**Background**

A teaching workshop trains people to mark, probe and pull flat sheet and plate by hand. It needs a two-axis table positioner: a flat table with an upright pin that is set along the table and in height. The operator shifts the work sideways. The positioner stands on an ordinary bench among dry metal dust, with no power supply nearby. About five are needed a year.

**Goals**

- Sheet 400 mm wide and 400 mm deep lies flat from the deck's front edge, with nothing standing on the deck in that area. Longer strips may hang over either side.
- The pin travels at least 135 mm lengthwise, starting no more than 125 mm behind the deck's front edge.
- Its tip can be set from the deck to 8 mm above it.
- Both settings can be made to 0.1 mm by hand, the lengthwise one over at least 90 mm.
- The set position holds against 50 N along the table.
- With 50 N lengthwise and 10 N upward on the tip, the tip moves no more than 1 mm vertically.
- Parts that overhang the work come off for storage and bring the pin back within 0.25 mm.

**Constraints**

- The deck carries 10 kg spread out and sags no more than 0.5 mm.
- Bench space is 1,050 x 600 mm. The deck is no more than 125 mm above the bench.
- Mass is 25 kg at most.
- The bench may be 10 mm out of level.
- The workshop's gauge holder, with two M6 screws 55 mm apart, must fit on the part that moves lengthwise.
- Guides must run without grease.
- The maker is a small fixture builder with machining, sheet work, welding, printing and assembly. Its suppliers offer castings, mouldings, extrusions, forgings, heat treatment, coatings and standard machine parts.

# The design

**Keeping the front of the table clear**

The first decision is where the guide goes. A rail along one side would need an arm of little more than 200 mm to reach the middle, but it would block strips that hang over that side. A gantry blocks both sides. I put the guide at the rear and let a long arm reach forward over the work. The rail starts 463 mm behind the deck's front edge, so the 400 mm sheet lies clear of it.

The price is overhang. The pin stands 399 mm ahead of the slide's centre and 352 mm ahead of the slide plate's front edge. Ten newtons at the pin put 10 x 0.399 = 4 N m on the guide. This lever governs most of what follows.

**The guide**

A ball rail would run with less play, but it wants grease and seals, and the bench is dusty. I choose a bought twin-shaft rail, 265 mm long, with 10 mm hard-anodised shafts at 40 mm centres. Four plain pillow blocks with polymer liners run on it dry. They stand 65 mm apart lengthwise, so their liners span 94 mm overall. At 0.03 mm of play the pin can swing 0.03 / 94 x 399 = 0.13 mm each way. That is why I want blocks whose play can be set.

A 5 mm steel carriage plate joins the blocks and is screwed down while they sit on the shafts, which line them up. The slide plate goes on top with its own four screws and can come off without disturbing that alignment. It is 129 mm wide, because the gauge holder's M6 holes need room to the left of the guide.

**Moving, setting and holding the slide**

A lead screw tied to the slide would need 153 / 1.25 = 122 turns of an M8 thread from end to end. I separate the jobs: the slide is pushed by hand, and an M8 screw through a block on the rear beam serves as an adjustable rear stop. The operator draws the slide back against its cap, or winds the cap forward to push the slide finely. One tenth of a millimetre is 29 degrees of the knob. Pushing with 50 N takes about 0.2 x 50 x 0.008 = 0.08 N m, or 5 N at the rim of the 32 mm knob, plus the drag of a nylon-tipped set screw that keeps the setting.

The screw sets 109 mm of the travel. The slide moves 72 mm forward from its middle setting, to a screw head on the deck, and 81 mm back with the stop wound out.

The screw pushes only one way, so a thumb screw clamps the slide to the right-hand shaft through an acetal pad. At 0.3 N m its M6 thread gives 0.3 / (0.2 x 0.006) = 250 N. With friction of 0.2 at the pad and 0.15 at the liners it holds 87 N; with 0.12 at both, 60 N. Once it is clamped, play in the stop screw doesn't reach the pin.

**The arm**

The arm is 6061 bar, 29 x 16 mm and 460 mm long, with a T-slot along its left side. The slot leaves a second moment of area of about 9,150 mm4. The plate's front edge can't hold the arm down, so under an upward load the free length runs from the arm's front screw to the pin, 374 mm. Ten newtons bend it 10 x 374³ / (3 x 69,000 x 9,150) = 0.28 mm. Fifty newtons forward act 39 mm below the arm's middle when the tip is on the deck, and lift it another 0.22 mm. Reversing the guide's play adds 0.25 mm. The sum is 0.75 mm. A solid bar 12 mm thick would come to about 1.3 mm and miss the target.

Two M5 screws hold the arm down, but their clearance would let the pin stray up to 3.6 mm to either side. Two 4 mm dowels, 82 mm apart, locate it instead. With 0.03 mm of play they would let it stray 0.03 / 82 x 399 = 0.15 mm to either side, and two fittings could differ by 0.29 mm, more than the 0.25 mm allowed. The arm's holes are therefore reamed to at most 0.02 mm of play, which brings this to 2 x 0.02 / 82 x 399 = 0.19 mm. Their pitch must match the plate's closely, so both pairs are drilled together, through the plate into the arm, and reamed to their own sizes after anodising.

The pin sits in a separate holder, clamped beside the arm with a tongue in the slot. It can be moved along the slot to shift the whole working range.

**The pin**

A plain pin in a clamp collar would be hard to set to a tenth. An M10 x 1 thread gives 0.1 mm for 36 degrees of a hexagon key, and a knurled nut locks it. The pin is hardened 420 stainless; it turns in a phosphor bronze bush, where its thread is less likely to seize than in stainless. The lock nut is stainless too, so its thread wants a touch of anti-seize paste. An 8 mm guide at the bush's lower end steadies the shank close to the work.

Wound down too far, the pin would jack up its own arm. Its shoulder therefore seats in the bush 0.5 mm past the deck. At 0.028 mm per newton, the arm then sees about 18 N.

**A flat deck on a light frame**

The deck is 2 mm galvanised steel, 729 x 454 mm, flush with the beams. Tape bonds it to aluminium ledges, so the work area has no screw heads. Carried only at its sides, a strip of it would span about 415 mm and sag 0.8 mm under the 10 kg. I run a 50 x 10 mm aluminium bar under the rail and the pin's path. The widest bay drops to 204 mm and sags 0.05 mm; the bar itself sags about 0.2 mm between its front bracket and the first post.

The frame is 40 x 80 mm aluminium system profile. A profile 40 mm high would offer one inner slot; this has two, the upper for ledges and brackets and the lower for a flat cross beam that props the bar. Steel tube of 80 x 40 x 3 mm weighs 5.2 kg a metre against about 3 kg, and over 3 m of beam it would take the whole just past the mass allowance.

M8 screws join the corners. At 20 N m each pulls 20 / (0.2 x 0.008) = 12.5 kN. Fastening plates spread this over 192 mm2 of the slot's lips, at 65 MPa.

**Making five a year**

No part earns a mould or die. Beams, ledges and brackets are sawn and drilled. The slide plate, rear block, arm and holder are milled, so their pockets open towards a cutter. Round parts are turned from bar; deck and carriage plate are laser cut. Only the two small arm caps are printed. Rail, pillow blocks, feet, knob, plugs, beam caps and standard fasteners are bought. There are no cables or hoses.

**Putting it together**

The side beams slide over screws already started in the cross beam under the deck. The front and rear beams follow, and the corners are tightened through key holes in the side beams. Feet, ledges, brackets, posts and bar come next, then tape, deck and rail. The pillow blocks run on from the front, the carriage and slide plates go on, and the rear block and its screw follow. Arm, holder and pin come next, and the caps and plugs last. In service the pin winds out upward once its nut is off, and the arm needs two screws.

**Check against the brief**

- Clear area: met, 454 mm wide and 463 mm deep, open at both sides.
- Pin travel: met, 153 mm, starting 112 mm behind the deck's edge.
- Tip height: met, 0 to 10 mm. At the top only about 2.5 turns of full thread engage.
- Fine setting: the screws resolve 0.1 mm over 109 mm lengthwise and the full working height; to be tested, since clamping the slide and locking the pin may shift them.
- Holding 50 N: 60 to 87 N calculated; to be tested, since it rests on friction and finger torque.
- Vertical movement: 0.75 mm calculated; to be tested, since the give of the liners, the joints and the bar under the rail isn't in it. The bar gives most with the slide at the front, where the front pillow blocks stand ahead of the posts.
- Return after removal: met by calculation. The pin strays 0.10 mm to either side, so two fittings differ by 0.19 mm at the worst.
- Deck sag: met by calculation, about 0.25 mm.
- Bench space: met, 944 x 538 mm with the stop wound right back.
- Deck height: met, 110 mm, or 112 mm with the feet fully out.
- Mass: met on an estimate of 19 kg; to be weighed.
- Levelling: met, 13 mm between a foot's extremes.
- Gauge holder: its two M6 threads are 55 mm apart, as asked. They start 6.5 mm below the slide plate's top, so the reach of the holder's own screws must be checked before release.
- Dry guide: met, polymer liners on hard-anodised shafts.

I accept some weak spots. The arm is no handle: 100 N up at the pin pulls each front pillow block with 100 x 431.5 / 65 / 2 = 332 N, and 100 N down pulls each rear one with 100 x 366.5 / 65 / 2 = 282 N. Play in the liners shows about fourfold each way at the pin, so it must be set with care. The slide has to be held against its stop while it is clamped. The thumb screw's head clears the deck by only 1 mm, so fingers reach it from above and from its end.

design.py (build123d, millimetres) builds the pieces and their assembly, and ends with product, the parts list, where each made piece names the folder of its shop programs. Its other words: bodies: what moves as one, the first standing still; joins: how the copies of a body hold; joints: a tree, each at 0 in the pose drawn; after: joints that move first; holds_by: the pair that keeps a setting, or hand, or load; stops: copies that meet at the end of a range; order: each copy with the way it comes from, and how far; show: about six seconds of the product at work; comes_out: pulls right out; carries: the load of its use; yearly: how many are made in a year; spec: the ratings, loads, sizes and flows of such a product; drives: what moves each axis; tools: tool points with their payload. Part 1 of 2:

FILE: design.py
"""Table positioner: an arm is slid by hand along a flat deck, against a screw stop, and clamped; a pin in its tip is set in height."""
from build123d import *


# Frame
FRAME_W, FRAME_L = 535, 810
FOOT_RISE = 30  # bench to the beams' underside
BEAM_W, BEAM_H, BEAM_R = 40, 80, 1.5
BEAM_WALL, BEAM_WEB = 2, 2.8  # skin; diagonal webs, measured along a face
CORE_D, CORE_PITCH = 6.8, 40  # system profile, series 8: cores for M8
CORE_TAP = 22
SLOT_W, SLOT_LIP, SLOT_DEEP, SLOT_ROOM = 8, 4.5, 12.2, 20  # system profile, slot 8, on the inner and lower faces
SLOT_NOSE, SLOT_COVER = 14.4, 1.5  # width over the lips' noses; skin over the top slot
CAP_T = 3
CAP_PEG, PEG_WALL, PEG_PRESS = 10, 0.8, 0.2  # the caps' hollow pegs are pressed into the cores
PEG_RINGS, PEG_GROOVE, PEG_RELIEF = 3, 0.8, 0.1  # rings that grip; grooves between them, and their room in the core
KEY_HOLE = 7  # a hexagon key reaches the screws of corners and bearer, whose heads lie in the inner slots
BEARER_Y = 170  # a cross beam lies flat under the deck, between the key holes
# Fastening plate of the profile system, series 8: at 20 N m a screw's 12.5 kN bears on 192 mm2 of the slot's lips, 65 MPa
FASTENER_L, FASTENER_W, FASTENER_T = 30, 19, 2.5
FASTENER_LUG_W, FASTENER_LUG_H, FASTENER_SPAN = 7.8, 7.5, 16  # two lugs pass the slot and straddle the other beam's core
PLUG_HEAD, PLUG_T, PLUG_CROWN = 15.5, 1.5, 0.3
PLUG_HOLE, PLUG_DEEP, PLUG_PANEL = 12, 9.5, (0.8, 3.2)  # hole plug 12, in the skin over each corner's key holes
FOOT_IN = 30  # from the frame's end
FOOT_AF, FOOT_RIM, FOOT_H = 40, 6, 13
FOOT_STUD = 30  # each foot adjusts by 11 in and 2 out
FOOT_HOLE, FOOT_HOLE_DEEP = 8.5, 26  # room for the stud

DECK_Z = FOOT_RISE + BEAM_H
BEAM_Z = FOOT_RISE + BEAM_H / 2
UPPER_Z, LOWER_Z = BEAM_Z + CORE_PITCH / 2, BEAM_Z - CORE_PITCH / 2
INNER_X, INNER_Y = FRAME_W / 2 - BEAM_W, FRAME_L / 2 - BEAM_W
SIDE_X, END_Y = INNER_X + BEAM_W / 2, INNER_Y + BEAM_W / 2
SIDE_L, CROSS_L = FRAME_L - 2 * CAP_T, 2 * INNER_X
FOOT_Y = FRAME_L / 2 - FOOT_IN
CORES = (-CORE_PITCH / 2, CORE_PITCH / 2)

# Deck and its supports
DECK_GAP = 0.5
DECK_T = 2
DECK_HOLE = 10  # under the rail: 2 of room round each screw, for deck and bar that stray 1.1 at most
DECK_W, DECK_L = 2 * (INNER_X - DECK_GAP), 2 * (INNER_Y - DECK_GAP)
TAPE_W, TAPE_T = 19, 1
LEDGE_W, LEDGE_H, LEDGE_T = 20, 30, 2
SIDE_LEDGE_L, SIDE_LEDGE_HOLES = 728, (-300, 0, 300)
END_LEDGE_L, END_LEDGE_HOLES, END_LEDGE_X = 150, (-50, 50), 130
LEDGE_Z = DECK_Z - DECK_T - TAPE_T
LEDGE_DROP = LEDGE_Z - UPPER_Z
BAR_W, BAR_T, BAR_L = 50, 10, 728  # backing bar under the rail and the pin's path
BAR_Z = DECK_Z - DECK_T - BAR_T
BRACKET_D, BRACKET_H, BRACKET_PITCH = 20, 32, 32
BRACKET_DOWEL_Z, BRACKET_DOWEL_OUT, BEAM_DOWEL_HOLE = BEAM_Z + 2, 5, 4.1  # a dowel sets each bracket along its beam
BRACKET_Z = BAR_Z - BRACKET_H
BRACKET_Y = INNER_Y - BRACKET_D / 2
POST_D, POST_HOLE = 12, 12.2  # two posts pass the lips of the bearer's slots and stand on its cores
POST_Z = LOWER_Z + BEAM_W / 2 - SLOT_DEEP
POST_H = BAR_Z - POST_Z

# Guide: twin-shaft rail 10-40 with four size 10 pillow blocks (drylin W sizes)
RAIL_X, RAIL_L = 21, 265
SHAFT_D, SHAFT_PITCH, SHAFT_Z = 10, 40, 9
RAIL_BASE_W, RAIL_BASE_T, RAIL_NECK = 37, 5.5, 4.5
RAIL_END, RAIL_PITCH = 15, 120
RAIL_GAP = 1  # to the rear block
RAIL_Y = INNER_Y - RAIL_GAP - RAIL_L
RAIL_HOLES = [RAIL_Y + RAIL_END + k * RAIL_PITCH for k in range(3)]
PILLOW_W, PILLOW_L, PILLOW_H, PILLOW_TOP = 26, 29, 16.5, 18
PILLOW_IN, PILLOW_BOLT, PILLOW_PITCH = 9.5, 10, 16  # shaft to inner face; shaft to the two M6 threads, and their distance
PILLOW_GAP = 0.8  # where the opening for the rail's neck begins, from the shaft's axis
LINER_D, LINER_PLAY = 12, 0.03  # the play is set at each pillow block's own screw
FORWARD = 72  # the slide's travel to the front stop

# Slide
SLIDE_Y = 219
PLATE_W, PLATE_L, PLATE_T, PLATE_RIGHT = 129, 94, 18, 37  # PLATE_RIGHT: rail's axis to the right edge
PLATE_Z = DECK_Z + 13
PLATE_TOP = PLATE_Z + PLATE_T
PLATE_LEFT = PLATE_RIGHT - PLATE_W
CARRIAGE_W, CARRIAGE_T = SHAFT_PITCH + 2 * (PILLOW_W - PILLOW_IN), 5
CARRIAGE_Z = DECK_Z + PILLOW_TOP
REBATE_X, REBATE_DEEP = -CARRIAGE_W / 2 - 0.5, CARRIAGE_Z + CARRIAGE_T - PLATE_Z
GROOVE_W, GROOVE_DEEP = 20, 6
LUG_W, LUG_L, LUG_R, LUG_PLAY = 16, 20, 3, 1  # meets the feed screw's cap
BOLT_X, PILLOW_Y = SHAFT_PITCH / 2 + PILLOW_BOLT, (PLATE_L - PILLOW_L) / 2
PILLOW_HOLES = [(sx * BOLT_X, sy * (PILLOW_Y - PILLOW_PITCH / 2)) for sx in (-1, 1) for sy in (-1, 1)]
PLATE_HOLES = [(sx * BOLT_X, sy * (PILLOW_Y + PILLOW_PITCH / 2)) for sx in (-1, 1) for sy in (-1, 1)]
DOWEL_D, DOWEL_L, DOWEL_PRESS, DOWEL_PLAY = 4, 16, 0.02, 0.03  # ISO 8734; its seat is reamed under size, the holes that come off it over size
DOWEL_X, DOWEL_PITCH = 21, 82  # two dowels in the slide plate locate the carriage plate below and the arm above
DOWEL_HOLES = [(DOWEL_X, s * DOWEL_PITCH / 2) for s in (-1, 1)]
DOWEL_OUT = (DOWEL_L - PLATE_T + REBATE_DEEP) / 2

# Slide clamp, between the right-hand pillow blocks: 0.3 N m from the fingers presses 250 N on the shaft, which holds about 85 N
CLAMP_W, CLAMP_L, CLAMP_H, CLAMP_GAP = 25, 30, 16, 1  # its block, and the gap to the shaft
CLAMP_BOLT_IN, CLAMP_BOLT_PITCH = 5, 18
THUMB_D, THUMB_L, THUMB_HEAD_D, THUMB_HEAD_L = 6, 28, 16, 12
THUMB_RELIEF_D, THUMB_RELIEF_L = 4.6, 2
PAD_D, PAD_T, PAD_STEM_D, PAD_STEM_L, PAD_PRESS, PAD_HOLE = 4.5, 2, 3, 4, 0.08, 5  # a plastic tip spares the shaft
CLAMP_FACE = (SHAFT_PITCH + SHAFT_D) / 2
CLAMP_X, CLAMP_DROP = CLAMP_FACE + CLAMP_GAP, PILLOW_TOP - SHAFT_Z
CLAMP_BOLTS = [(CLAMP_BOLT_IN, s * CLAMP_BOLT_PITCH / 2) for s in (-1, 1)]
CLAMP_HOLES = [(CLAMP_X + x, y) for x, y in CLAMP_BOLTS]
STOP_X = RAIL_X + 47  # a screw's head on the deck stops the clamp block at the rail's front end

# Arm and holder, milled from flat bar
ARM_W, ARM_H, ARM_R, ARM_L, HOLDER_L = 29, 16, 1, 460, 90
ARM_SLOT_W, ARM_SLOT_LIP, ARM_SLOT_DEEP, ARM_SLOT_ROOM = 6.2, 3, 9.2, 11  # T-slot for slot nuts of size 6
TONGUE_H, TONGUE_PLAY = 1.8, 0.08  # the holder's tongue in that slot
ARM_LINE_IN = 9  # the arm's screws and the pin, from the smooth side
ARM_CAP_T = 2
ARM_PEG_D, ARM_PEG_L, ARM_PEG_PITCH, ARM_PEG_PLAY, ARM_PEG_HOLE = 4, 4, 10, 0.2, 5  # two pegs locate each cap
ARM_SCREWS, ARM_SINK_D, ARM_SINK = (-25, 30), 10, 3  # from the plate's middle; their counterbores
ARM_DOWEL_PLAY = 0.02  # closer than the carriage's: the pin, far ahead, must come back within 0.25
ARM_DOWEL_REAM, ARM_DOWEL_DRILL, REAM_STOCK = 5.5, 7, 0.2  # drilled together with the slide plate, reamed after anodising
HOLDER_SCREWS = (9, 46)  # from the holder's rear end
HOLDER_SINK_D, HOLDER_SINK = 12, 1.5  # their heads lie so far under the face
SPARE_X, SPARE_PITCH = -73, 55  # a spare seat of two M6 holes, blanked by their screws; from the rail's axis
ARM_LINE = ARM_LINE_IN - ARM_W / 2
ARM_PEGS = [ARM_LINE + s * ARM_PEG_PITCH / 2 for s in (-1, 1)]
ARM_X, ARM_Z = RAIL_X + PLATE_RIGHT - ARM_W / 2, PLATE_TOP + ARM_H / 2
TIP_Y = SLIDE_Y + PLATE_L / 2 - ARM_L
ARM_SEAT = [(PLATE_RIGHT - ARM_LINE_IN, y) for y in ARM_SCREWS]
ARM_HOLES, ARM_DOWELS = ([(SLIDE_Y + y - TIP_Y, ARM_X - RAIL_X - x) for x, y in seat] for seat in (ARM_SEAT, DOWEL_HOLES))
SPARE_SEAT = [(SPARE_X, s * SPARE_PITCH / 2) for s in (-1, 1)]

# Pin
PIN_D, PIN_L = 8, 57
PIN_TIP_L, PIN_PLAY = 33, 0.03  # the ground shank runs in the bush's H7 guide
PIN_EDGE = 0.1  # the tip's edge is only broken, so that it doesn't climb thin sheet
PIN_GAP, PIN_LIFT = 5, 5  # its working travel: down to the deck, and up
PIN_THREAD, PIN_PITCH = 10, 1  # M10 x 1
PIN_KEY, PIN_SOCKET = 5, 4
PIN_IN = 14  # from the holder's front end
PIN_X, PIN_Y = ARM_X - ARM_W + ARM_LINE, TIP_Y + PIN_IN
BUSH_D, BUSH_PRESS, BUSH_L = 13, 0.04, 15.5
FLANGE_D, FLANGE_T = 19, 1.5
NOSE_D, NOSE_L = 11, 4.5  # the bush's guide reaches so far under the holder
PIN_OVER = 0.5  # so far past the deck the pin's shoulder seats in the bush: it can't jack the arm with more than 20 N
BUSH_RELIEF_D, BUSH_RELIEF_L = 10.2, 3  # at the end of the thread
LOCK_D, LOCK_H, LOCK_RIM, LOCK_TOP_D = 15, 7, 4, 12
SHIM_D, SHIM_T = 16, 1  # DIN 988
PIN_Z, LOCK_Z = DECK_Z + PIN_GAP, PLATE_TOP + ARM_H + SHIM_T
SEAT_Z = DECK_Z - PIN_OVER + PIN_TIP_L - PLATE_TOP  # in the bush
PIN_OUT, LOCK_OUT = LOCK_Z - PIN_Z, PIN_Z + PIN_L - LOCK_Z  # wound so far up, they come off for a change of pin

# Feed screw: the slide's rear stop, which also pushes it forward finely
BLOCK_W, BLOCK_H, BLOCK_PITCH = 90, 30, 65
BLOCK_SINK = 6.2  # counterbores of its screws
FEED_RISE = 22  # the screw's axis above the deck
FEED_D, FEED_PITCH, FEED_HOLE = 8, 1.25, 8.5
FEED_THREAD_L = 24  # tapped in the front of the block
FEED_IN, FEED_OUT = 89, 20  # bare screw behind the block and in front of it
FEED_CAP_D, FEED_CAP_L, FEED_CAP_R = 12, 18, 3
FEED_CAP_TAP, FEED_CAP_DRILL, FEED_CORE_D = 12, 14, 6.8
DOG_D, DOG_L = 6, 4  # the screw's point bottoms in the cap
DRAG_D, DRAG_L, DRAG_KEY, DRAG_SOCKET = 6, 10, 3, 3.5  # a nylon-tipped set screw takes up the thread's play and keeps the setting
DRAG_TIP_D, DRAG_TIP_OUT, DRAG_TIP_IN = 3, 1.6, 1.4
DRAG_WAY = 28  # plain hole from the block's right end to that screw's thread
DRAG_IN = 10  # its axis from the block's front face: it passes in front of the right screw's counterbore
KNOB_D, KNOB_H, KNOB_HUB, KNOB_HUB_H = 32, 21, 14, 10
KNOB_BUSH_D, KNOB_BUSH_L, KNOB_TAP = 10.5, 14, 12  # its M8 steel bush bottoms on the screw, and a thin nut locks it
THIN_NUT_H = 4  # ISO 4035, M8
FEED_Z = DECK_Z + FEED_RISE
FEED_CAP_Y = INNER_Y - FEED_OUT - FEED_CAP_L
FEED_Y = FEED_CAP_Y + FEED_CAP_L - FEED_CAP_DRILL
KNOB_Y = FRAME_L / 2 + FEED_IN + THIN_NUT_H
FEED_L = KNOB_Y + KNOB_TAP - FEED_Y
DRAG_Y = DRAG_IN - BEAM_W / 2  # from the block's middle
STOP_GAP = FEED_CAP_Y - SLIDE_Y - PLATE_L / 2  # slide to cap
BACK = STOP_GAP + FEED_OUT

# Edges, threads and standard parts, by thread size
EDGE, LEAD_IN, THREAD_LEAD = 0.5, 0.3, 0.8
PITCH = {4: 0.7, 5: 0.8, 6: 1, 8: 1.25}
CLEAR = {4: 4.5, 5: 5.5, 6: 6.6, 8: 8.4}
SINK_D, SINK_DEEP = 11, 6.5  # counterbore for ISO 4762 M6
BUTTON_SINK = 3.5  # its depth for ISO 7380 M6
CAP_HEAD = {6: (10, 5)}  # ISO 4762: diameter, key
BUTTON_HEAD = {5: (9.5, 2.75, 3), 6: (10.5, 3.3, 4), 8: (14, 4.4, 5)}  # ISO 7380: diameter, height, key
SUNK_HEAD = {4: (8.96, 2.5), 5: (11.2, 3)}  # ISO 10642: diameter, key
WASHER_T = 1.6  # ISO 7089, M8
# Slot nuts, by slot: length, width, thickness, upright side, rib's width and height, thread to end, ball, ball's stand-out
SLOT_NUT = {8: (22, 13.5, 6.4, 4, 7.8, 1.2, 8, 3.5, 1.3), 6: (17, 10.6, 5, 3.2, 5.9, 0.9, 6, 3, 1.2)}
HOLDER_BORE = HOLDER_SINK - (HOLDER_SINK_D - SUNK_HEAD[5][0]) / 2  # depth at which the holder's countersinks begin
STOP_Y = SLIDE_Y - FORWARD - (CLAMP_L + CAP_HEAD[6][0]) / 2

ON = (Align.CENTER, Align.CENTER, Align.MIN)
UNDER = (Align.CENTER, Align.CENTER, Align.MAX)
UP, DOWN, LEFT, RIGHT, FRONT, REAR = (0, 0, 1), (0, 0, -1), (-1, 0, 0), (1, 0, 0), (0, -1, 0), (0, 1, 0)


def facing(at, z=UP, x=None):
    """A place whose z axis, and x axis if given, point the stated ways."""
    return Location(Plane(at, x_dir=x, z_dir=z))


def lying(at, slots, up=UP):
    """A place for a length of profile whose slotted side looks the stated way."""
    return facing(at, up, Vector(slots).cross(Vector(up)))


def both_sides(half):
    """A symmetric outline from its right half."""
    return half + [(-x, y) for x, y in reversed(half)]


def beam_section():
    """40 x 80 profile, smooth on top and outside; +x is the inner face."""
    face, room = BEAM_W / 2, SLOT_ROOM / 2
    floor, lip, skin = face - SLOT_DEEP, face - SLOT_LIP, face - BEAM_WALL
    trough = [(floor - BEAM_WEB / 2, floor), (room, room + BEAM_WEB / 2)]
    lips = [(room, skin), (SLOT_NOSE / 2, skin), (SLOT_NOSE / 2, lip), (SLOT_W / 2, lip)]
    lower, upper = CORES
    corner = skin - room - BEAM_WALL
    with BuildSketch() as section:
        RectangleRounded(BEAM_W, BEAM_H, BEAM_R)
        with Locations(Location((0, lower), -90), Location((0, upper), -90), Location((0, lower), 180)):
            Polygon(*both_sides(trough + lips + [(SLOT_W / 2, face)]), align=None, mode=Mode.SUBTRACT)  # open slots
        with Locations((0, upper)):
            Polygon(*both_sides(trough + lips + [(SLOT_W / 2, face - SLOT_COVER)]), align=None, mode=Mode.SUBTRACT)  # covered slot
        with Locations(Location((0, lower), 90), Location((0, upper), 90)):
            Polygon(*both_sides(trough + [(room, skin)]), align=None, mode=Mode.SUBTRACT)  # outer chambers
        waist = upper - room - BEAM_WALL
        quarter = [(skin, waist), (room + BEAM_WALL - BEAM_WEB / 2, waist), (floor - BEAM_WEB / 2, upper - floor)]
        Polygon(*both_sides([(x, -y) for x, y in reversed(quarter)] + quarter), align=None, mode=Mode.SUBTRACT)  # middle chamber
        with GridLocations(2 * skin - corner, CORE_PITCH + 2 * skin - corner, 2, 2):
            Rectangle(corner, corner, mode=Mode.SUBTRACT)
        with Locations((0, lower), (0, upper)):
            Circle(CORE_D / 2, mode=Mode.SUBTRACT)
    return section.sketch


def make_right_beam():
    section = Plane.YZ * beam_section()
    with BuildPart() as beam:
        extrude(section, amount=SIDE_L / 2, both=True)
        with Locations([facing((x, -BEAM_W / 2, z), FRONT) for x in (-END_Y, END_Y) for z in CORES]):
            CounterBoreHole(KEY_HOLE / 2, PLUG_HOLE / 2, 2 * BEAM_WALL, BEAM_W)
        with Locations([facing((BEARER_Y + x, -BEAM_W / 2, CORES[0]), FRONT) for x in CORES]):
            Hole(KEY_HOLE / 2, BEAM_W)
        with Locations([(x, 0, -BEAM_H / 2) for x in (-FOOT_Y, FOOT_Y)]):
            Cylinder(FOOT_HOLE / 2, FOOT_HOLE_DEEP, align=ON, mode=Mode.SUBTRACT)
    return beam.part


def make_left_beam():
    right = make_right_beam()
    with BuildPart() as beam:
        mirror(right, about=Plane.YZ)
    return beam.part


def tapped_beam():
    section = Plane.YZ * beam_section()
    with BuildPart() as beam:
        extrude(section, amount=CROSS_L / 2, both=True)
        with Locations([facing((s * CROSS_L / 2, 0, z), (s, 0, 0)) for s in (-1, 1) for z in CORES]):
            Hole(8 / 2, CORE_TAP)  # M8
    return beam.part


def make_cross_beam():
    plain = tapped_beam()
    with BuildPart() as beam:
        add(plain)
        with Locations(facing((RAIL_X, BEAM_W / 2, BRACKET_DOWEL_Z - BEAM_Z), REAR)):
            CounterSinkHole(BEAM_DOWEL_HOLE / 2, BEAM_DOWEL_HOLE / 2 + LEAD_IN, BRACKET_DOWEL_OUT, 90)
    return beam.part


def make_rear_beam():
    plain = tapped_beam()
    with BuildPart() as beam:
        add(plain)
        with Locations(facing((-RAIL_X, BEAM_W / 2, BRACKET_DOWEL_Z - BEAM_Z), REAR)):
            CounterSinkHole(BEAM_DOWEL_HOLE / 2, BEAM_DOWEL_HOLE / 2 + LEAD_IN, BRACKET_DOWEL_OUT, 90)
        with Locations([(s * BLOCK_PITCH / 2 - RAIL_X, 0, BEAM_H / 2) for s in (-1, 1)]):
            Hole(CLEAR[6] / 2, SLOT_LIP)  # the rear block's screws pass the slot's cover
    return beam.part


def make_bearer():
    plain = tapped_beam()
    with BuildPart() as beam:
        add(plain)
        with Locations([facing((RAIL_X, -BEAM_W / 2, z), FRONT) for z in CORES]):
            CounterBoreHole(CLEAR[6] / 2, SINK_D / 2, 2 * BEAM_WALL)  # the post screws come from below, and bear on the cores
        with Locations([facing((RAIL_X, BEAM_W / 2, z), REAR) for z in CORES]):
            Hole(POST_HOLE / 2, SLOT_LIP)
    return beam.part


def ledge(length, holes):
    with BuildPart() as angle:
        with BuildSketch(Plane.YZ):
            Rectangle(LEDGE_W, LEDGE_T, align=Align.MIN)
            Rectangle(LEDGE_T, LEDGE_H, align=Align.MIN)
        extrude(amount=length / 2, both=True)
        with Locations([facing((x, 0, LEDGE_DROP), FRONT) for x in holes]):
            Hole(CLEAR[6] / 2)
    return angle.part


def make_side_ledge():
    return ledge(SIDE_LEDGE_L, SIDE_LEDGE_HOLES)


def make_end_ledge():
    return ledge(END_LEDGE_L, END_LEDGE_HOLES)


def make_backing_bar():
    with BuildPart() as bar:
        Box(BAR_W, BAR_L, BAR_T, align=ON)
        with Locations([(0, y, BAR_T) for y in RAIL_HOLES]):
            Hole(6 / 2)  # M6, rail
        with GridLocations(BRACKET_PITCH, 2 * BRACKET_Y, 2, 2):
            Hole(6 / 2)  # M6, brackets
        with Locations([(0, BEARER_Y + y, BAR_T) for y in CORES]):
            Hole(6 / 2)  # M6, posts
    return bar.part


def make_bar_bracket():
    with BuildPart() as bracket:
        Box(BAR_W, BRACKET_D, BRACKET_H, align=ON)
        with GridLocations(BRACKET_PITCH, 0, 2, 1):
            Hole(CLEAR[6] / 2)
        with Locations(facing((0, 0, UPPER_Z - BRACKET_Z), REAR)):
            Hole(CLEAR[6] / 2)
        with Locations(facing((0, BRACKET_D / 2, BRACKET_DOWEL_Z - BRACKET_Z), REAR)):
            CounterSinkHole((DOWEL_D - DOWEL_PRESS) / 2, DOWEL_D / 2 + LEAD_IN, counter_sink_angle=90)  # reamed
    return bracket.part


def make_bar_post():
    with BuildPart() as post:
        Cylinder(POST_D / 2, POST_H, align=ON)
        chamfer(post.edges().filter_by(GeomType.CIRCLE), EDGE)
        Hole(CLEAR[6] / 2)
    return post.part


def make_deck():
    with BuildPart() as deck:
        with BuildSketch():
            Rectangle(DECK_W, DECK_L)
            with Locations([(RAIL_X, y) for y in RAIL_HOLES]):
                Circle(DECK_HOLE / 2, mode=Mode.SUBTRACT)
            with Locations((STOP_X, STOP_Y)):
                Circle(CLEAR[6] / 2, mode=Mode.SUBTRACT)
        extrude(amount=DECK_T)
    return deck.part


def carriage_outline():
    with BuildSketch() as outline:
        Rectangle(CARRIAGE_W, PLATE_L)
        with Locations((0, PLATE_L / 2)):
            RectangleRounded(LUG_W + 2 * LUG_PLAY, 2 * (LUG_L + LUG_PLAY), LUG_R, mode=Mode.SUBTRACT)
    return outline.sketch


def make_carriage_plate():
    outline = carriage_outline()
    with BuildPart() as plate:
        extrude(outline, amount=CARRIAGE_T)
        with Locations(Plane.XY.offset(CARRIAGE_T)):
            with Locations(PILLOW_HOLES):
                CounterBoreHole(CLEAR[6] / 2, SINK_D / 2, BUTTON_SINK)
            with Locations(PLATE_HOLES):
                Hole(CLEAR[6] / 2)
            with Locations(CLAMP_HOLES):
                CounterSinkHole(CLEAR[4] / 2, SUNK_HEAD[4][0] / 2, counter_sink_angle=90)
            with Locations(DOWEL_HOLES):
                CounterSinkHole((DOWEL_D + DOWEL_PLAY) / 2, DOWEL_D / 2 + LEAD_IN, counter_sink_angle=90)  # reamed
    return plate.part


def make_slide_plate():
    with BuildPart() as plate:
        with Locations((PLATE_LEFT + PLATE_W / 2, 0)):
            Box(PLATE_W, PLATE_L, PLATE_T, align=ON)
        chamfer(plate.edges().group_by(Axis.Z)[-1], EDGE)
        with BuildSketch():  # rebate for the carriage, round the lug
            with Locations((REBATE_X, 0)):
                Rectangle(PLATE_W, PLATE_L, align=(Align.MIN, Align.CENTER))
            with Locations((0, PLATE_L / 2)):
                RectangleRounded(LUG_W, 2 * LUG_L, LUG_R, mode=Mode.SUBTRACT)
        extrude(amount=REBATE_DEEP, mode=Mode.SUBTRACT)
        with Locations((PLATE_LEFT, 0)):
            Box(REBATE_X - PLATE_LEFT, GROOVE_W, GROOVE_DEEP, align=(Align.MIN, Align.CENTER, Align.MIN), mode=Mode.SUBTRACT)
        with Locations(Plane.XY.offset(PLATE_T)):
            with Locations(PLATE_HOLES):
                CounterBoreHole(CLEAR[6] / 2, SINK_D / 2, BUTTON_SINK)
            with Locations(DOWEL_HOLES):
                CounterSinkHole((DOWEL_D - DOWEL_PRESS) / 2, DOWEL_D / 2 + LEAD_IN, counter_sink_angle=90)  # reamed
            with Locations(ARM_SEAT):
                Hole(5 / 2)  # M5
            with Locations(SPARE_SEAT):
                CounterBoreHole(6 / 2, SINK_D / 2, SINK_DEEP)  # M6
    return plate.part


def make_clamp_block():
    with BuildPart() as block:
        Box(CLAMP_W, CLAMP_L, CLAMP_H, align=(Align.MIN, Align.CENTER, Align.MAX))
        with Locations(CLAMP_BOLTS):
            Hole(4 / 2)  # M4
        with Locations(facing((CLAMP_W, 0, -CLAMP_DROP), RIGHT)):
            Hole(THUMB_D / 2)  # M6
    return block.part


def make_thumb_screw():
    with BuildPart() as screw:
        with Locations((0, 0, THUMB_L)):
            Cylinder(THUMB_HEAD_D / 2, THUMB_HEAD_L, align=ON)  # knurled
        chamfer(screw.edges().filter_by(GeomType.CIRCLE), EDGE)
        Cylinder(THUMB_D / 2, THUMB_L - THUMB_RELIEF_L, align=ON)  # M6
        chamfer(screw.edges().sort_by(Axis.Z)[0], EDGE)
        with Locations((0, 0, THUMB_L)):
            Cylinder(THUMB_RELIEF_D / 2, THUMB_RELIEF_L, align=UNDER)
        Cylinder(PAD_STEM_D / 2, PAD_HOLE, align=ON, mode=Mode.SUBTRACT)
    return screw.part


def make_clamp_pad():
    with BuildPart() as pad:
        Cylinder((PAD_STEM_D + PAD_PRESS) / 2, PAD_STEM_L, align=ON)
        chamfer(pad.edges().sort_by(Axis.Z)[-1], LEAD_IN)
        Cylinder(PAD_D / 2, PAD_T, align=UNDER)
    return pad.part


def make_rear_block():
    with BuildPart() as block:
        Box(BLOCK_W, BEAM_W, BLOCK_H, align=ON)
        chamfer(block.edges().group_by(Axis.Z)[-1], EDGE)
        with Locations([(s * BLOCK_PITCH / 2, 0, BLOCK_H) for s in (-1, 1)]):
            CounterBoreHole(CLEAR[6] / 2, SINK_D / 2, BLOCK_SINK)
        with Locations(facing((0, BEAM_W / 2, FEED_RISE), REAR)):
            CounterBoreHole(FEED_D / 2, FEED_HOLE / 2, BEAM_W - FEED_THREAD_L)  # M8
            CounterSinkHole(FEED_HOLE / 2, FEED_HOLE / 2 + EDGE, 2 * EDGE, 90)
        with Locations(facing((BLOCK_W / 2, DRAG_Y, FEED_RISE), RIGHT)):
            CounterBoreHole(DRAG_D / 2, CLEAR[DRAG_D] / 2, DRAG_WAY, (BLOCK_W - FEED_D) / 2)  # M6
            Hole((DRAG_D - PITCH[DRAG_D]) / 2, BLOCK_W / 2)
    return block.part


def make_feed_screw():
    with BuildPart() as screw:
        with Locations((0, 0, DOG_L)):
            Cylinder(FEED_D / 2, FEED_L - DOG_L, align=ON)  # M8
        chamfer(screw.edges().filter_by(GeomType.CIRCLE), THREAD_LEAD)
        Cylinder(DOG_D / 2, DOG_L, align=ON)
        chamfer(screw.edges().sort_by(Axis.Z)[0], EDGE)
    return screw.part


def make_feed_cap():
    with BuildPart() as cap:
        Cylinder(FEED_CAP_D / 2, FEED_CAP_L, align=ON)
        fillet(cap.edges().sort_by(Axis.Z)[0], FEED_CAP_R)
        chamfer(cap.edges().sort_by(Axis.Z)[-1], EDGE)
        with Locations((0, 0, FEED_CAP_L)):
            CounterBoreHole(FEED_CORE_D / 2, FEED_D / 2, FEED_CAP_TAP, FEED_CAP_DRILL)  # M8
    return cap.part


def arm_bar(length, capped_end):
    with BuildPart() as bar:
        with BuildSketch(Plane.YZ):
            RectangleRounded(ARM_W, ARM_H, ARM_R)
        extrude(amount=length)
        with Locations([Pos(Y=y) * capped_end * Pos(Z=-ARM_PEG_HOLE) for y in ARM_PEGS]):
            Cylinder(ARM_PEG_D / 2, ARM_PEG_HOLE, align=ON, mode=Mode.SUBTRACT)
            Cone(0, ARM_PEG_D / 2, 0.3 * ARM_PEG_D, align=UNDER, mode=Mode.SUBTRACT)  # the drill's point
    return bar.part


def make_arm():
    bar, face, mouth, room = arm_bar(ARM_L, facing((0, 0, 0), LEFT)), ARM_W / 2, ARM_SLOT_W / 2, ARM_SLOT_ROOM / 2
    floor, lip = face - ARM_SLOT_DEEP, face - ARM_SLOT_LIP
    slot = [(room, floor), (room, lip), (mouth, lip), (mouth, face - LEAD_IN), (mouth + LEAD_IN, face)]
    with BuildPart() as arm:
        add(bar)
        with BuildSketch(Plane.YZ):
            Polygon(*both_sides(slot), rotation=-90, align=None)
        extrude(amount=ARM_L, mode=Mode.SUBTRACT)
        with Locations([(x, y, ARM_H / 2) for x, y in ARM_HOLES]):
            CounterBoreHole(CLEAR[5] / 2, ARM_SINK_D / 2, ARM_SINK)
        with Locations([facing((x, y, -ARM_H / 2), DOWN) for x, y in ARM_DOWELS]):
            CounterSinkHole((DOWEL_D + ARM_DOWEL_PLAY) / 2, DOWEL_D / 2 + LEAD_IN, ARM_DOWEL_REAM, 90)  # reamed
            Hole((DOWEL_D - REAM_STOCK) / 2, ARM_DOWEL_DRILL)
    return arm.part


def make_pin_holder():
    bar = arm_bar(HOLDER_L, facing((HOLDER_L, 0, 0), RIGHT))
    with BuildPart() as holder:
        add(bar)
        with Locations((0, ARM_W / 2)):
            Box(HOLDER_L, TONGUE_H, ARM_SLOT_W - TONGUE_PLAY, align=(Align.MIN, Align.MIN, Align.CENTER))
        chamfer(holder.edges().filter_by(Axis.X).group_by(Axis.Y)[-1], LEAD_IN)
        with Locations(facing((HOLDER_L - PIN_IN, ARM_LINE, -ARM_H / 2), DOWN)):
            CounterSinkHole(BUSH_D / 2, BUSH_D / 2 + EDGE, counter_sink_angle=90)  # reamed H7
        with Locations([facing((x, HOLDER_BORE - ARM_W / 2, 0), FRONT) for x in HOLDER_SCREWS]):
            CounterSinkHole(CLEAR[5] / 2, HOLDER_SINK_D / 2, counter_sink_angle=90)
        with Locations([facing((x, ARM_W / 2, 0), REAR) for x in HOLDER_SCREWS]):
            Cylinder(ARM_SINK_D / 2, TONGUE_H, align=ON, mode=Mode.SUBTRACT)  # the tongue is cleared round the screws
    return holder.part


def make_pin_bush():
    with BuildPart() as bush:
        Cylinder((BUSH_D + BUSH_PRESS) / 2, BUSH_L, align=ON)
        Cylinder(FLANGE_D / 2, FLANGE_T, align=UNDER)
        Cylinder(NOSE_D / 2, NOSE_L, align=UNDER)
        rims = bush.edges().filter_by(GeomType.CIRCLE).sort_by(Axis.Z)
        chamfer([rims[0], rims[-1]], EDGE)
        Hole(PIN_D / 2)  # guide, H7
        seat = (BUSH_RELIEF_D - PIN_D) / 2
        with Locations((0, 0, SEAT_Z + seat)):
            Cone(PIN_D / 2, BUSH_RELIEF_D / 2, seat, align=UNDER, mode=Mode.SUBTRACT)  # seat of the pin's shoulder, and the guide's lead-in
            Cylinder(BUSH_RELIEF_D / 2, BUSH_RELIEF_L - seat, align=ON, mode=Mode.SUBTRACT)
            Cylinder(PIN_THREAD / 2, BUSH_L, align=ON, mode=Mode.SUBTRACT)  # M10 x 1
    return bush.part


def make_pin():
    shank = (PIN_D - PIN_PLAY) / 2
    with BuildPart() as pin:
        with Locations((0, 0, PIN_TIP_L)):
            Cylinder(PIN_THREAD / 2, PIN_L - PIN_TIP_L, align=ON)  # M10 x 1
        chamfer(pin.edges().sort_by(Axis.Z)[-1], THREAD_LEAD)
        chamfer(pin.edges().sort_by(Axis.Z)[0], PIN_THREAD / 2 - shank)  # shoulder
        Cylinder(shank, PIN_TIP_L, align=ON)
        chamfer(pin.edges().sort_by(Axis.Z)[0], PIN_EDGE)
        with BuildSketch(Plane.XY.offset(PIN_L)):
            RegularPolygon(PIN_KEY / 2, 6, major_radius=False)
        extrude(amount=-PIN_SOCKET, mode=Mode.SUBTRACT)
        with Locations((0, 0, PIN_L)):
            Hole(PIN_KEY / 2, PIN_SOCKET + 1)  # chip room under the socket
    return pin.part


def make_arm_cap():
    with BuildPart() as cap:
        with BuildSketch():
            RectangleRounded(ARM_W, ARM_H, ARM_R)
        extrude(amount=ARM_CAP_T)
        chamfer(cap.edges().group_by(Axis.Z)[-1], EDGE)
        with Locations([(x, 0) for x in ARM_PEGS]):
            Cylinder((ARM_PEG_D - ARM_PEG_PLAY) / 2, ARM_PEG_L, align=UNDER)
        chamfer(cap.edges().group_by(Axis.Z)[0], EDGE)
    return cap.part


def make_lock_nut():
    with BuildPart() as nut:
        Cylinder(LOCK_D / 2, LOCK_RIM, align=ON)  # knurled
        chamfer(nut.edges().sort_by(Axis.Z)[0], EDGE)
        with Locations((0, 0, LOCK_RIM)):
            Cone(LOCK_D / 2, LOCK_TOP_D / 2, LOCK_H - LOCK_RIM, align=ON)
        Hole(PIN_THREAD / 2)  # M10 x 1
    return nut.part


# Bought parts
def make_rail():
    # Cut from a stock length, and drawn to its main sizes
    with BuildPart() as rail:
        with BuildSketch(Plane.XZ):
            Rectangle(RAIL_BASE_W / 2, RAIL_BASE_T, align=Align.MIN)
            with Locations((SHAFT_PITCH / 2, SHAFT_Z)):
                Circle(SHAFT_D / 2)
                Rectangle(SHAFT_Z, RAIL_NECK, rotation=45, align=(Align.MAX, Align.CENTER))
            mirror(about=Plane.YZ)
        extrude(amount=RAIL_L, dir=REAR)
        chamfer(rail.faces().sort_by(Axis.Y)[0].edges(), LEAD_IN)  # lead-in for the liners
        with Locations([(0, y - RAIL_Y) for y in RAIL_HOLES]):
            Hole(CLEAR[6] / 2)
    return rail.part


def make_pillow_block():
    # Drawn to its main sizes, without the screw in its outer side that sets the play
    with BuildPart() as housing:
        with BuildSketch(Plane.XZ) as end:
            with Locations((-PILLOW_IN, PILLOW_TOP - SHAFT_Z)):
                Rectangle(PILLOW_W, PILLOW_H, align=(Align.MIN, Align.MAX))
            fillet(end.vertices().group_by(Axis.Y)[0], 1)
            Circle(LINER_D / 2, mode=Mode.SUBTRACT)
            with Locations((-PILLOW_GAP, -PILLOW_GAP)):
                Rectangle(PILLOW_W, PILLOW_H, align=Align.MAX, mode=Mode.SUBTRACT)
        extrude(amount=PILLOW_L / 2, both=True)
        with Locations([(PILLOW_BOLT, s * PILLOW_PITCH / 2) for s in (-1, 1)]):
            Hole(6 / 2)  # M6
    return housing.part


def make_liner():
    with BuildPart() as liner:
        with BuildSketch(Plane.XZ):
            Circle(LINER_D / 2)
            Circle((SHAFT_D + LINER_PLAY) / 2, mode=Mode.SUBTRACT)
        extrude(amount=PILLOW_L / 2, both=True)
        chamfer(liner.edges().filter_by(GeomType.CIRCLE).sort_by(SortBy.RADIUS)[:2], EDGE)
        with Locations((-PILLOW_GAP, 0, -PILLOW_GAP)):
            Box(LINER_D, PILLOW_L, LINER_D, align=(Align.MAX, Align.CENTER, Align.MAX), mode=Mode.SUBTRACT)
    return liner.part


def make_star_knob():
    with BuildPart() as knob:
        with BuildSketch(Plane.XY.offset(KNOB_HUB_H)) as star:
            Circle(KNOB_D / 2)
            with PolarLocations(KNOB_D * 0.56, 7):
                Circle(KNOB_D * 0.15, mode=Mode.SUBTRACT)
            fillet(star.vertices(), KNOB_D * 0.06)
        extrude(amount=KNOB_H - KNOB_HUB_H)
        with Locations((0, 0, KNOB_H - KNOB_D * 0.9)):
            Sphere(KNOB_D * 0.9, mode=Mode.INTERSECT)  # domed top
        fillet(knob.faces().sort_by(Axis.Z)[-1].edges(), KNOB_D * 0.03)
        Cylinder(KNOB_HUB / 2, KNOB_HUB_H, align=ON)
        Cylinder(KNOB_BUSH_D / 2, KNOB_BUSH_L, align=ON, mode=Mode.SUBTRACT)
    return knob.part


def make_knob_bush():
    with BuildPart() as bush:
        Cylinder(KNOB_BUSH_D / 2, KNOB_BUSH_L, align=ON)  # knurled and moulded in
        Cylinder(FEED_D / 2, KNOB_TAP, align=ON, mode=Mode.SUBTRACT)  # M8
    return bush.part


def make_drag_screw():
    with BuildPart() as screw:
        with Locations((0, 0, DRAG_TIP_OUT)):
            Cylinder(DRAG_D / 2, DRAG_L - DRAG_TIP_OUT, align=ON)  # M6
            chamfer(screw.edges().filter_by(GeomType.CIRCLE), 0.6 * PITCH[DRAG_D])
            Cylinder(DRAG_TIP_D / 2, DRAG_TIP_IN, align=ON, mode=Mode.SUBTRACT)
        with BuildSketch(Plane.XY.offset(DRAG_L)):
            RegularPolygon(DRAG_KEY / 2, 6, major_radius=False)
        extrude(amount=-DRAG_SOCKET, mode=Mode.SUBTRACT)
    return screw.part


def make_drag_tip():
    with BuildPart() as tip:
        Cylinder(DRAG_TIP_D / 2, DRAG_TIP_OUT + DRAG_TIP_IN, align=ON)
        chamfer(tip.edges().sort_by(Axis.Z)[0], 0.08 * DRAG_TIP_D)
    return tip.part


def make_dowel():
    with BuildPart() as dowel:
        Cylinder(DOWEL_D / 2, DOWEL_L, align=ON)
        chamfer(dowel.edges().filter_by(GeomType.CIRCLE), LEAD_IN)
    return dowel.part


def make_fastening_plate():
    with BuildPart() as plate:
        with BuildSketch():
            RectangleRounded(FASTENER_L, FASTENER_W, FASTENER_T)
            Circle(CLEAR[8] / 2, mode=Mode.SUBTRACT)
        extrude(amount=FASTENER_T)
        with BuildSketch() as lugs:
            with GridLocations(FASTENER_SPAN + FASTENER_T, 0, 2, 1):
                Rectangle(FASTENER_T, FASTENER_LUG_W)
            chamfer(lugs.vertices(), EDGE)
        extrude(amount=-FASTENER_LUG_H)
        chamfer(plate.edges().group_by(Axis.Z)[0], LEAD_IN)
    return plate.part


def hollow_peg(core, length):
    with BuildPart() as peg:
        Cylinder((core + PEG_PRESS) / 2, length, align=UNDER)
        chamfer(peg.edges().sort_by(Axis.Z)[0], EDGE)
        with BuildSketch(Plane.XZ):
            with Locations([(core / 2 - PEG_RELIEF, -k * length / PEG_RINGS) for k in range(1, PEG_RINGS)]):
                Rectangle(PEG_WALL, PEG_GROOVE, align=(Align.MIN, Align.CENTER))
        revolve(axis=Axis.Z, mode=Mode.SUBTRACT)
        Hole(core / 2 - PEG_WALL)
    return peg.part


def make_beam_cap():
    peg = hollow_peg(CORE_D, CAP_PEG)
    with BuildPart() as cap:
        with BuildSketch():
            RectangleRounded(BEAM_W, BEAM_H, BEAM_R)
        extrude(amount=CAP_T)
        fillet(cap.edges().group_by(Axis.Z)[-1], 1)
        with Locations([(0, y) for y in CORES]):
            add(peg)
    return cap.part


def make_hole_plug():
    shank, barb, wall, slit = PLUG_HOLE / 2 - 0.05, PLUG_HOLE / 2 + 0.32, 1.08, 1.5
    neck, ridge = PLUG_PANEL[0] / 2, PLUG_PANEL[1] + 0.6
    with BuildPart() as plug:
        with BuildSketch(Plane.XZ):  # the fingers' long ramp wedges behind the beam's skin
            with BuildLine():
                crown, rim = (0, PLUG_T), (PLUG_HEAD / 2, PLUG_T - PLUG_CROWN)
                Polyline(crown, (0, 0), (shank - wall, 0), (shank - wall, -PLUG_DEEP), (shank - EDGE, -PLUG_DEEP), (barb, -ridge), (shank, -neck),
                         (shank, 0), (PLUG_HEAD / 2, 0), rim)
                TangentArc(crown, rim, tangent=(1, 0))
            make_face()
        revolve(axis=Axis.Z)
        with Locations((0, 0, -PLUG_PANEL[0])):
            with PolarLocations(shank, 4):
                Box(4 * wall, slit, PLUG_DEEP, align=UNDER, mode=Mode.SUBTRACT)
    return plug.part


def make_foot_base():
    with BuildPart() as base:
        with BuildSketch():
            RegularPolygon(FOOT_AF / 2, 8, major_radius=False, rotation=180 / 8)
        extrude(amount=FOOT_RIM)
        chamfer(base.edges().group_by(Axis.Z)[-1], 1)
        with Locations((0, 0, FOOT_RIM)):
            Cone(FOOT_AF / 2 - 2, FOOT_AF / 5, FOOT_H - FOOT_RIM, align=ON)
        with Locations((0, 0, FOOT_RIM / 2)):
            Cylinder(8 / 2, FOOT_H, align=ON, mode=Mode.SUBTRACT)
    return base.part


def make_foot_stud():
    with BuildPart() as stud:
        with Locations((0, 0, FOOT_RIM / 2)):
            Cylinder(8 / 2, FOOT_H + FOOT_STUD - FOOT_RIM / 2, align=ON)  # M8
        chamfer(stud.edges().sort_by(Axis.Z)[-1], THREAD_LEAD)
    return stud.part


def make_tape(length):
    with BuildPart() as tape:
        with Locations((0, LEDGE_W / 2)):
            Box(length, TAPE_W, TAPE_T, align=UNDER)
    return tape.part


def make_slot_nut(slot, d):
    length, width, thick, side, neck, rib, end, ball, out = SLOT_NUT[slot]
    with BuildPart() as nut:
        with BuildSketch(Plane.YZ.offset(-end)):
            Polygon(*both_sides([(width / 2 - thick + side, -thick), (width / 2, -side), (width / 2, 0), (neck / 2, 0), (neck / 2, rib)]), align=None)
        extrude(amount=length)
        with Locations((length - end - ball / 2 - 0.6, 0, ball / 2 - thick - out)):
            Sphere(ball / 2)  # the sprung ball, which presses on the slot's floor
        Hole(d / 2)
    return nut.part


def make_cap_screw(d, length):
    head, key = CAP_HEAD[d]
    with BuildPart() as screw:
        Cylinder(head / 2, d, align=ON)
        chamfer(screw.edges().sort_by(Axis.Z)[-1], d / 12)
        Cylinder(d / 2, length, align=UNDER)
        chamfer(screw.edges().sort_by(Axis.Z)[0], 0.6 * PITCH[d])
        with BuildSketch(Plane.XY.offset(d)):
            RegularPolygon(key / 2, 6, major_radius=False)
        extrude(amount=-0.55 * d, mode=Mode.SUBTRACT)
    return screw.part


def make_button_screw(d, length):
    head, high, key = BUTTON_HEAD[d]
    with BuildPart() as screw:
        with BuildSketch(Plane.XZ):
            with BuildLine():
                rim, crown = (head / 2, 0.15 * high), (0.6 * key, high)
                Polyline(crown, (0, high), (0, -length), (d / 2, -length), (d / 2, 0), (head / 2, 0), rim)
                RadiusArc(rim, crown, -head / 2)
            make_face()
        revolve(axis=Axis.Z)
        chamfer(screw.edges().filter_by(GeomType.CIRCLE).sort_by(Axis.Z)[0], 0.6 * PITCH[d])
        with BuildSketch(Plane.XY.offset(high)):
            RegularPolygon(key / 2, 6, major_radius=False)
        extrude(amount=-0.6 * high, mode=Mode.SUBTRACT)
    return screw.part


def make_sunk_screw(d, length):
    head, key = SUNK_HEAD[d]
    with BuildPart() as screw:
        Cylinder(d / 2, length, align=UNDER)
        chamfer(screw.edges().sort_by(Axis.Z)[0], 0.6 * PITCH[d])
        Cone(d / 2, head / 2, (head - d) / 2, align=UNDER)
        with BuildSketch():
            RegularPolygon(key / 2, 6, major_radius=False)
        extrude(amount=-0.44 * d, mode=Mode.SUBTRACT)
    return screw.part


def make_hex_nut(d, flats, high):
    with BuildPart() as nut:
        with BuildSketch():
            RegularPolygon(flats / 2, 6, major_radius=False)
            Circle(d / 2, mode=Mode.SUBTRACT)
        extrude(amount=high)
    return nut.part


def make_washer(bore, outside, thick):
    with BuildPart() as washer:
        Cylinder(outside / 2, thick, align=ON)
        Hole(bore / 2)
    return washer.part

if __name__ == "__main__":
    fastening_plate, beam_cap, arm_cap, hole_plug = make_fastening_plate(), make_beam_cap(), make_arm_cap(), make_hole_plug()
    side_ledge, end_ledge, side_tape, end_tape = make_side_ledge(), make_end_ledge(), make_tape(SIDE_LEDGE_L), make_tape(END_LEDGE_L)
    bar_bracket, bar_post, pillow_block, liner = make_bar_bracket(), make_bar_post(), make_pillow_block(), make_liner()
    foot_base, foot_stud, thin_nut, foot_washer = make_foot_base(), make_foot_stud(), make_hex_nut(8, 13, THIN_NUT_H), make_washer(8.4, 16, WASHER_T)
    slot_nut, foot_slot_nut, arm_slot_nut = make_slot_nut(8, 6), make_slot_nut(8, 8), make_slot_nut(6, 5)
    frame_screw, ledge_screw = make_button_screw(8, 20), make_button_screw(6, 12)
    bracket_screw, bar_screw, post_screw = make_cap_screw(6, 30), make_cap_screw(6, 40), make_cap_screw(6, 65)
    rail_screw, pillow_screw, plate_screw = make_button_screw(6, 16), make_button_screw(6, 12), make_button_screw(6, 20)
    block_screw, seat_screw, arm_screw = make_cap_screw(6, 35), make_cap_screw(6, 10), make_button_screw(5, 20)
    holder_screw, clamp_bolt, dowel = make_sunk_screw(5, 35), make_sunk_screw(4, 16), make_dowel()

    sides = (-1, 1)
    corners = [facing((sx * FRAME_W / 2, sy * END_Y, z), (sx, 0, 0)) for sx in sides for sy in sides for z in (LOWER_Z, UPPER_Z)]
    corner_seats = [facing((sx * (INNER_X + SLOT_LIP), sy * END_Y, z), (sx, 0, 0), REAR) for sx in sides for sy in sides for z in (LOWER_Z, UPPER_Z)]
    bearer_seats = [facing((sx * (INNER_X + SLOT_LIP), BEARER_Y + y, LOWER_Z), (sx, 0, 0), REAR) for sx in sides for y in CORES]
    beam_ends = [facing((sx * SIDE_X, sy * SIDE_L / 2, BEAM_Z), (0, sy, 0), RIGHT) for sy in sides for sx in sides]
    feet = [facing((sx * SIDE_X, sy * FOOT_Y, 0), UP, (0, -sy, 0)) for sy in sides for sx in sides]
    side_ledges = [lying((sx * INNER_X, 0, LEDGE_Z), (-sx, 0, 0), DOWN) for sx in sides]
    end_ledges = [lying((sx * END_LEDGE_X, sy * INNER_Y, LEDGE_Z), (0, -sy, 0), DOWN) for sy in sides for sx in sides]
    ledge_holes = [place * facing((x, 0, LEDGE_DROP), REAR, RIGHT)
                   for places, holes in ((side_ledges, SIDE_LEDGE_HOLES), (end_ledges, END_LEDGE_HOLES)) for place in places for x in holes]
    brackets = [facing((RAIL_X, sy * BRACKET_Y, BRACKET_Z), UP, (sy, 0, 0)) for sy in sides]
    bracket_holes = [facing((RAIL_X, sy * INNER_Y, UPPER_Z), (0, -sy, 0), RIGHT) for sy in sides]
    bar_holes = [facing((RAIL_X + sx * BRACKET_PITCH / 2, sy * BRACKET_Y, BRACKET_Z), DOWN) for sy in sides for sx in sides]
    posts = [Location((RAIL_X, BEARER_Y + y, POST_Z)) for y in CORES]
    block_holes = [Location((RAIL_X + sx * BLOCK_PITCH / 2, END_Y, DECK_Z)) for sx in sides]
    pillows = [facing((RAIL_X + sx * SHAFT_PITCH / 2, SLIDE_Y + sy * PILLOW_Y, DECK_Z + SHAFT_Z), UP, (sx, 0, 0)) for sx in sides for sy in sides]
    holder_holes = [facing((ARM_X - ARM_W / 2, TIP_Y + HOLDER_L - y, ARM_Z), LEFT, FRONT) for y in HOLDER_SCREWS]
    carriage, plate_top = Location((RAIL_X, SLIDE_Y, CARRIAGE_Z)), Location((RAIL_X, SLIDE_Y, PLATE_TOP))
    feed_axis = facing((RAIL_X, 0, FEED_Z), REAR, UP)
    thumb_axis = facing((RAIL_X + CLAMP_FACE + PAD_T, SLIDE_Y, DECK_Z + SHAFT_Z), RIGHT, UP)
    drag_axis = facing((RAIL_X + FEED_D / 2, END_Y + DRAG_Y, FEED_Z), RIGHT, UP)

    assembly = Compound(children=[
        lying((-SIDE_X, 0, BEAM_Z), RIGHT) * make_left_beam(),  # Left beam-1
        lying((SIDE_X, 0, BEAM_Z), LEFT) * make_right_beam(),  # Right beam-1
        lying((0, -END_Y, BEAM_Z), REAR) * make_cross_beam(),  # Cross beam-1
        lying((0, BEARER_Y, LOWER_Z), UP, FRONT) * make_bearer(),  # Bearer-1
        lying((0, END_Y, BEAM_Z), FRONT) * make_rear_beam(),  # Rear beam-1
        *[place * fastening_plate for place in corner_seats + bearer_seats],  # Fastening plate
        *[place * Pos(Z=FASTENER_T) * frame_screw for place in corner_seats],  # Corner screw
        *[place * hole_plug for place in corners],  # Hole plug
        *[place * Pos(Z=FASTENER_T) * frame_screw for place in bearer_seats],  # Bearer screw
        *[place * beam_cap for place in beam_ends],  # Beam cap
        *[place * foot_base for place in feet],  # Foot base
        *[place * foot_stud for place in feet],  # Foot stud
        *[place * Pos(Z=FOOT_RISE - WASHER_T) * foot_washer for place in feet],  # Foot washer
        *[place * facing((0, 0, FOOT_RISE - WASHER_T), DOWN) * thin_nut for place in feet],  # Foot nut
        *[place * facing((0, 0, FOOT_RISE + SLOT_LIP), DOWN, RIGHT) * foot_slot_nut for place in feet],  # Foot slot nut
        *[place * Pos(Z=-SLOT_LIP) * slot_nut for place in ledge_holes + bracket_holes + block_holes],  # Slot nut
        *[place * side_ledge for place in side_ledges],  # Side ledge
        *[place * end_ledge for place in end_ledges],  # End ledge
        *[place * Pos(Z=LEDGE_T) * ledge_screw for place in ledge_holes],  # Ledge screw
        *[place * side_tape for place in side_ledges],  # Side tape
        *[place * end_tape for place in end_ledges],  # End tape
        *[place * bar_bracket for place in brackets],  # Bar bracket
        *[facing((RAIL_X, sy * (INNER_Y + BRACKET_DOWEL_OUT), BRACKET_DOWEL_Z), (0, -sy, 0)) * dowel for sy in sides],  # Bracket dowel
        *[place * Pos(Z=BRACKET_D) * bracket_screw for place in bracket_holes],  # Bracket screw
        *[place * bar_post for place in posts],  # Bar post
        Location((RAIL_X, 0, BAR_Z)) * make_backing_bar(),  # Backing bar-1
        *[place * facing((0, 0, 2 * SLOT_DEEP - BEAM_W), DOWN) * post_screw for place in posts],  # Post screw
        *[place * bar_screw for place in bar_holes],  # Bar screw
        Location((0, 0, DECK_Z - DECK_T)) * make_deck(),  # Deck-1
        Location((STOP_X, STOP_Y, DECK_Z)) * seat_screw,  # Stop screw-1
        facing((STOP_X, STOP_Y, DECK_Z - DECK_T), DOWN) * make_hex_nut(6, 10, 5.2),  # Stop nut-1
        Location((RAIL_X, RAIL_Y, DECK_Z)) * make_rail(),  # Rail-1
        *[Location((RAIL_X, y, DECK_Z + RAIL_BASE_T)) * rail_screw for y in RAIL_HOLES],  # Rail screw
        Location((RAIL_X, END_Y, DECK_Z)) * make_rear_block(),  # Rear block-1
        *[place * Pos(Z=BLOCK_H - BLOCK_SINK) * block_screw for place in block_holes],  # Block screw
        drag_axis * make_drag_screw(),  # Drag screw-1
        drag_axis * make_drag_tip(),  # Drag tip-1
        feed_axis * Pos(Z=FEED_Y) * make_feed_screw(),  # Feed screw-1
        feed_axis * Pos(Z=FEED_CAP_Y) * make_feed_cap(),  # Feed cap-1
        feed_axis * Pos(Z=KNOB_Y) * make_star_knob(),  # Star knob-1
        feed_axis * Pos(Z=KNOB_Y) * make_knob_bush(),  # Knob bush-1
        feed_axis * Pos(Z=KNOB_Y - THIN_NUT_H) * thin_nut,  # Knob nut-1
        *[place * pillow_block for place in pillows],  # Pillow block
        *[place * liner for place in pillows],  # Liner
        *[carriage * Pos(x, y, CARRIAGE_T - BUTTON_SINK) * pillow_screw for x, y in PILLOW_HOLES],  # Pillow screw
        carriage * make_carriage_plate(),  # Carriage plate-1
        carriage * Pos(X=CLAMP_X) * make_clamp_block(),  # Clamp block-1
        *[carriage * Pos(x, y, CARRIAGE_T) * clamp_bolt for x, y in CLAMP_HOLES],  # Clamp bolt
        thumb_axis * make_thumb_screw(),  # Thumb screw-1
        thumb_axis * make_clamp_pad(),  # Clamp pad-1
        Location((RAIL_X, SLIDE_Y, PLATE_Z)) * make_slide_plate(),  # Slide plate-1
        *[plate_top * Pos(x, y, DOWEL_OUT - DOWEL_L) * dowel for x, y in DOWEL_HOLES],  # Slide dowel
        *[plate_top * Pos(x, y, -BUTTON_SINK) * plate_screw for x, y in PLATE_HOLES],  # Plate screw
        *[plate_top * Pos(x, y, -SINK_DEEP) * seat_screw for x, y in SPARE_SEAT],  # Seat screw
        lying((ARM_X, TIP_Y, ARM_Z), LEFT) * make_arm(),  # Arm-1
        *[plate_top * Pos(x, y, ARM_H - ARM_SINK) * arm_screw for x, y in ARM_SEAT],  # Arm screw
        lying((ARM_X - ARM_W, TIP_Y + HOLDER_L, ARM_Z), RIGHT) * make_pin_holder(),  # Pin holder-1
        *[place * Pos(Z=-ARM_SLOT_LIP) * arm_slot_nut for place in holder_holes],  # Arm slot nut
        *[place * Pos(Z=ARM_W - HOLDER_SINK) * holder_screw for place in holder_holes],  # Holder screw
        facing((ARM_X, TIP_Y, ARM_Z), FRONT, LEFT) * arm_cap,  # Arm cap-1
        facing((ARM_X - ARM_W, TIP_Y, ARM_Z), FRONT, RIGHT) * arm_cap,  # Arm cap-2
        Location((PIN_X, PIN_Y, PLATE_TOP)) * make_pin_bush(),  # Pin bush-1
        Location((PIN_X, PIN_Y, PIN_Z)) * make_pin(),  # Pin-1
        Location((PIN_X, PIN_Y, PLATE_TOP + ARM_H)) * make_washer(PIN_THREAD + 0.1, SHIM_D, SHIM_T),  # Pin washer-1
        Location((PIN_X, PIN_Y, LOCK_Z)) * make_lock_nut(),  # Lock nut-1
    ])


def copies(name, first, last):
    return [f"{name}-{k}" for k in range(first, last + 1)]


def put(names, way, travel):
    return {"put": [names] if isinstance(names, str) else names, "from": way, "travel": travel}


def thread(male, d, pitch, start, end):
    return [{"male": male, "d": d, "pitch": pitch, "from": start, "to": end}]


def made(folder, material, finish, **more):
    return {"folder": folder, "material": material, "finish": finish, **more}


def bought(name, material, finish, grams, **more):
    return {"bought": name, "material": material, "finish": finish, "grams": grams, **more}


PROFILE, PLATE, BRONZE, ANODISED = "aluminium 6063-T6", "aluminium 6061-T6", "phosphor bronze", "satin anodised aluminium"
FREE_STEEL = "free-cutting steel 11SMnPb30"
FOOT = "levelling foot, fixed octagonal base M8 x 30, base 40, 120 kg"
PILLOW = "plain linear pillow block for twin-shaft rail, size 10, dry running, adjustable play (drylin WJ200UME-01-10)"
KNOB = "star knob 32, M8 threaded steel bush"
DOWEL = "hardened dowel pin 4 m6 x 16, steel, ISO 8734"
DRAG = "set screw with nylon tip M6 x 10, socket 3"
FEED_TURN, PIN_TURN = 360 / FEED_PITCH, 360 / PIN_PITCH  # degrees a millimetre
UNCLAMPED = 360  # one turn of the thumb screw
FINE_FEED = 40
PIN_TIP = [PIN_X, PIN_Y, PIN_Z]

product = {
    "name": "Two-axis table positioner",
    "yearly": 5,  # an estimate: it is built to order
    "pieces": {
        "Left beam": made("left_beam", PROFILE, ANODISED),
        "Right beam": made("right_beam", PROFILE, ANODISED),
        "Cross beam": made("cross_beam", PROFILE, ANODISED),
        "Bearer": made("bearer", PROFILE, ANODISED),
        "Rear beam": made("rear_beam", PROFILE, ANODISED),
        "Side ledge": made("side_ledge", PROFILE, "aluminium"),
        "End ledge": made("end_ledge", PROFILE, "aluminium"),
        "Backing bar": made("backing_bar", PLATE, "aluminium"),
        "Bar bracket": made("bar_bracket", PLATE, "aluminium"),
        "Bar post": made("bar_post", PLATE, "aluminium"),
        "Deck": made("deck", "galvanised steel DX51D", "zinc steel"),
        "Carriage plate": made("carriage_plate", "mild steel S235", "zinc steel"),
        "Slide plate": made("slide_plate", PLATE, ANODISED),
        "Clamp block": made("clamp_block", PLATE, "aluminium", threads=thread(False, THUMB_D, PITCH[THUMB_D], [CLAMP_W, 0, -CLAMP_DROP], [0, 0, -CLAMP_DROP])),
        "Thumb screw": made("thumb_screw", FREE_STEEL, "blackened steel", threads=thread(True, THUMB_D, PITCH[THUMB_D], [0, 0, 0], [0, 0, THUMB_L - THUMB_RELIEF_L])),
        "Clamp pad": made("clamp_pad", "acetal (POM)", "black plastic"),
        "Rear block": made("rear_block", PLATE, ANODISED,
                           threads=thread(False, FEED_D, FEED_PITCH, [0, -BEAM_W / 2, FEED_RISE], [0, FEED_THREAD_L - BEAM_W / 2, FEED_RISE])),
        "Feed screw": made("feed_screw", "alloy steel 42CrMo4", "zinc steel",  # the bar is bought quenched and tempered
                           threads=thread(True, FEED_D, FEED_PITCH, [0, 0, DOG_L], [0, 0, FEED_L])),
        "Feed cap": made("feed_cap", FREE_STEEL, "blackened steel", threads=thread(False, FEED_D, FEED_PITCH, [0, 0, FEED_CAP_L], [0, 0, FEED_CAP_L - FEED_CAP_TAP])),
        "Arm": made("arm", PLATE, ANODISED),
        "Pin holder": made("pin_holder", PLATE, ANODISED),
        "Arm cap": made("arm_cap", "ASA", "black plastic"),
        "Pin bush": made("pin_bush", BRONZE, "black oxide", threads=thread(False, PIN_THREAD, PIN_PITCH, [0, 0, SEAT_Z + BUSH_RELIEF_L], [0, 0, BUSH_L])),
        "Pin": made("pin", "stainless steel 420", "stainless steel", threads=thread(True, PIN_THREAD, PIN_PITCH, [0, 0, PIN_TIP_L], [0, 0, PIN_L])),
        "Lock nut": made("lock_nut", "stainless steel 303", "stainless steel", threads=thread(False, PIN_THREAD, PIN_PITCH, [0, 0, 0], [0, 0, LOCK_H])),
        "Rail": bought("twin-shaft guide rail 10-40, hard anodised, 265 long, one end chamfered (drylin WS-10-40)", "aluminium", "dark grey anodised aluminium", 265),
        "Pillow block": bought(PILLOW, "zinc", "zinc", 40, threads=[
            hole for y in (-PILLOW_PITCH / 2, PILLOW_PITCH / 2)
            for hole in thread(False, 6, PITCH[6], [PILLOW_BOLT, y, PILLOW_TOP - SHAFT_Z], [PILLOW_BOLT, y, PILLOW_TOP - SHAFT_Z - PILLOW_H])]),
        "Liner": bought(PILLOW, "acetal", "dark grey plastic", 1),
        "Star knob": bought(KNOB, "pa6, glass-filled", "black plastic", 8),
        "Knob bush": bought(KNOB, "zinc steel", "zinc steel", 4.5, threads=thread(False, FEED_D, FEED_PITCH, [0, 0, 0], [0, 0, KNOB_TAP])),
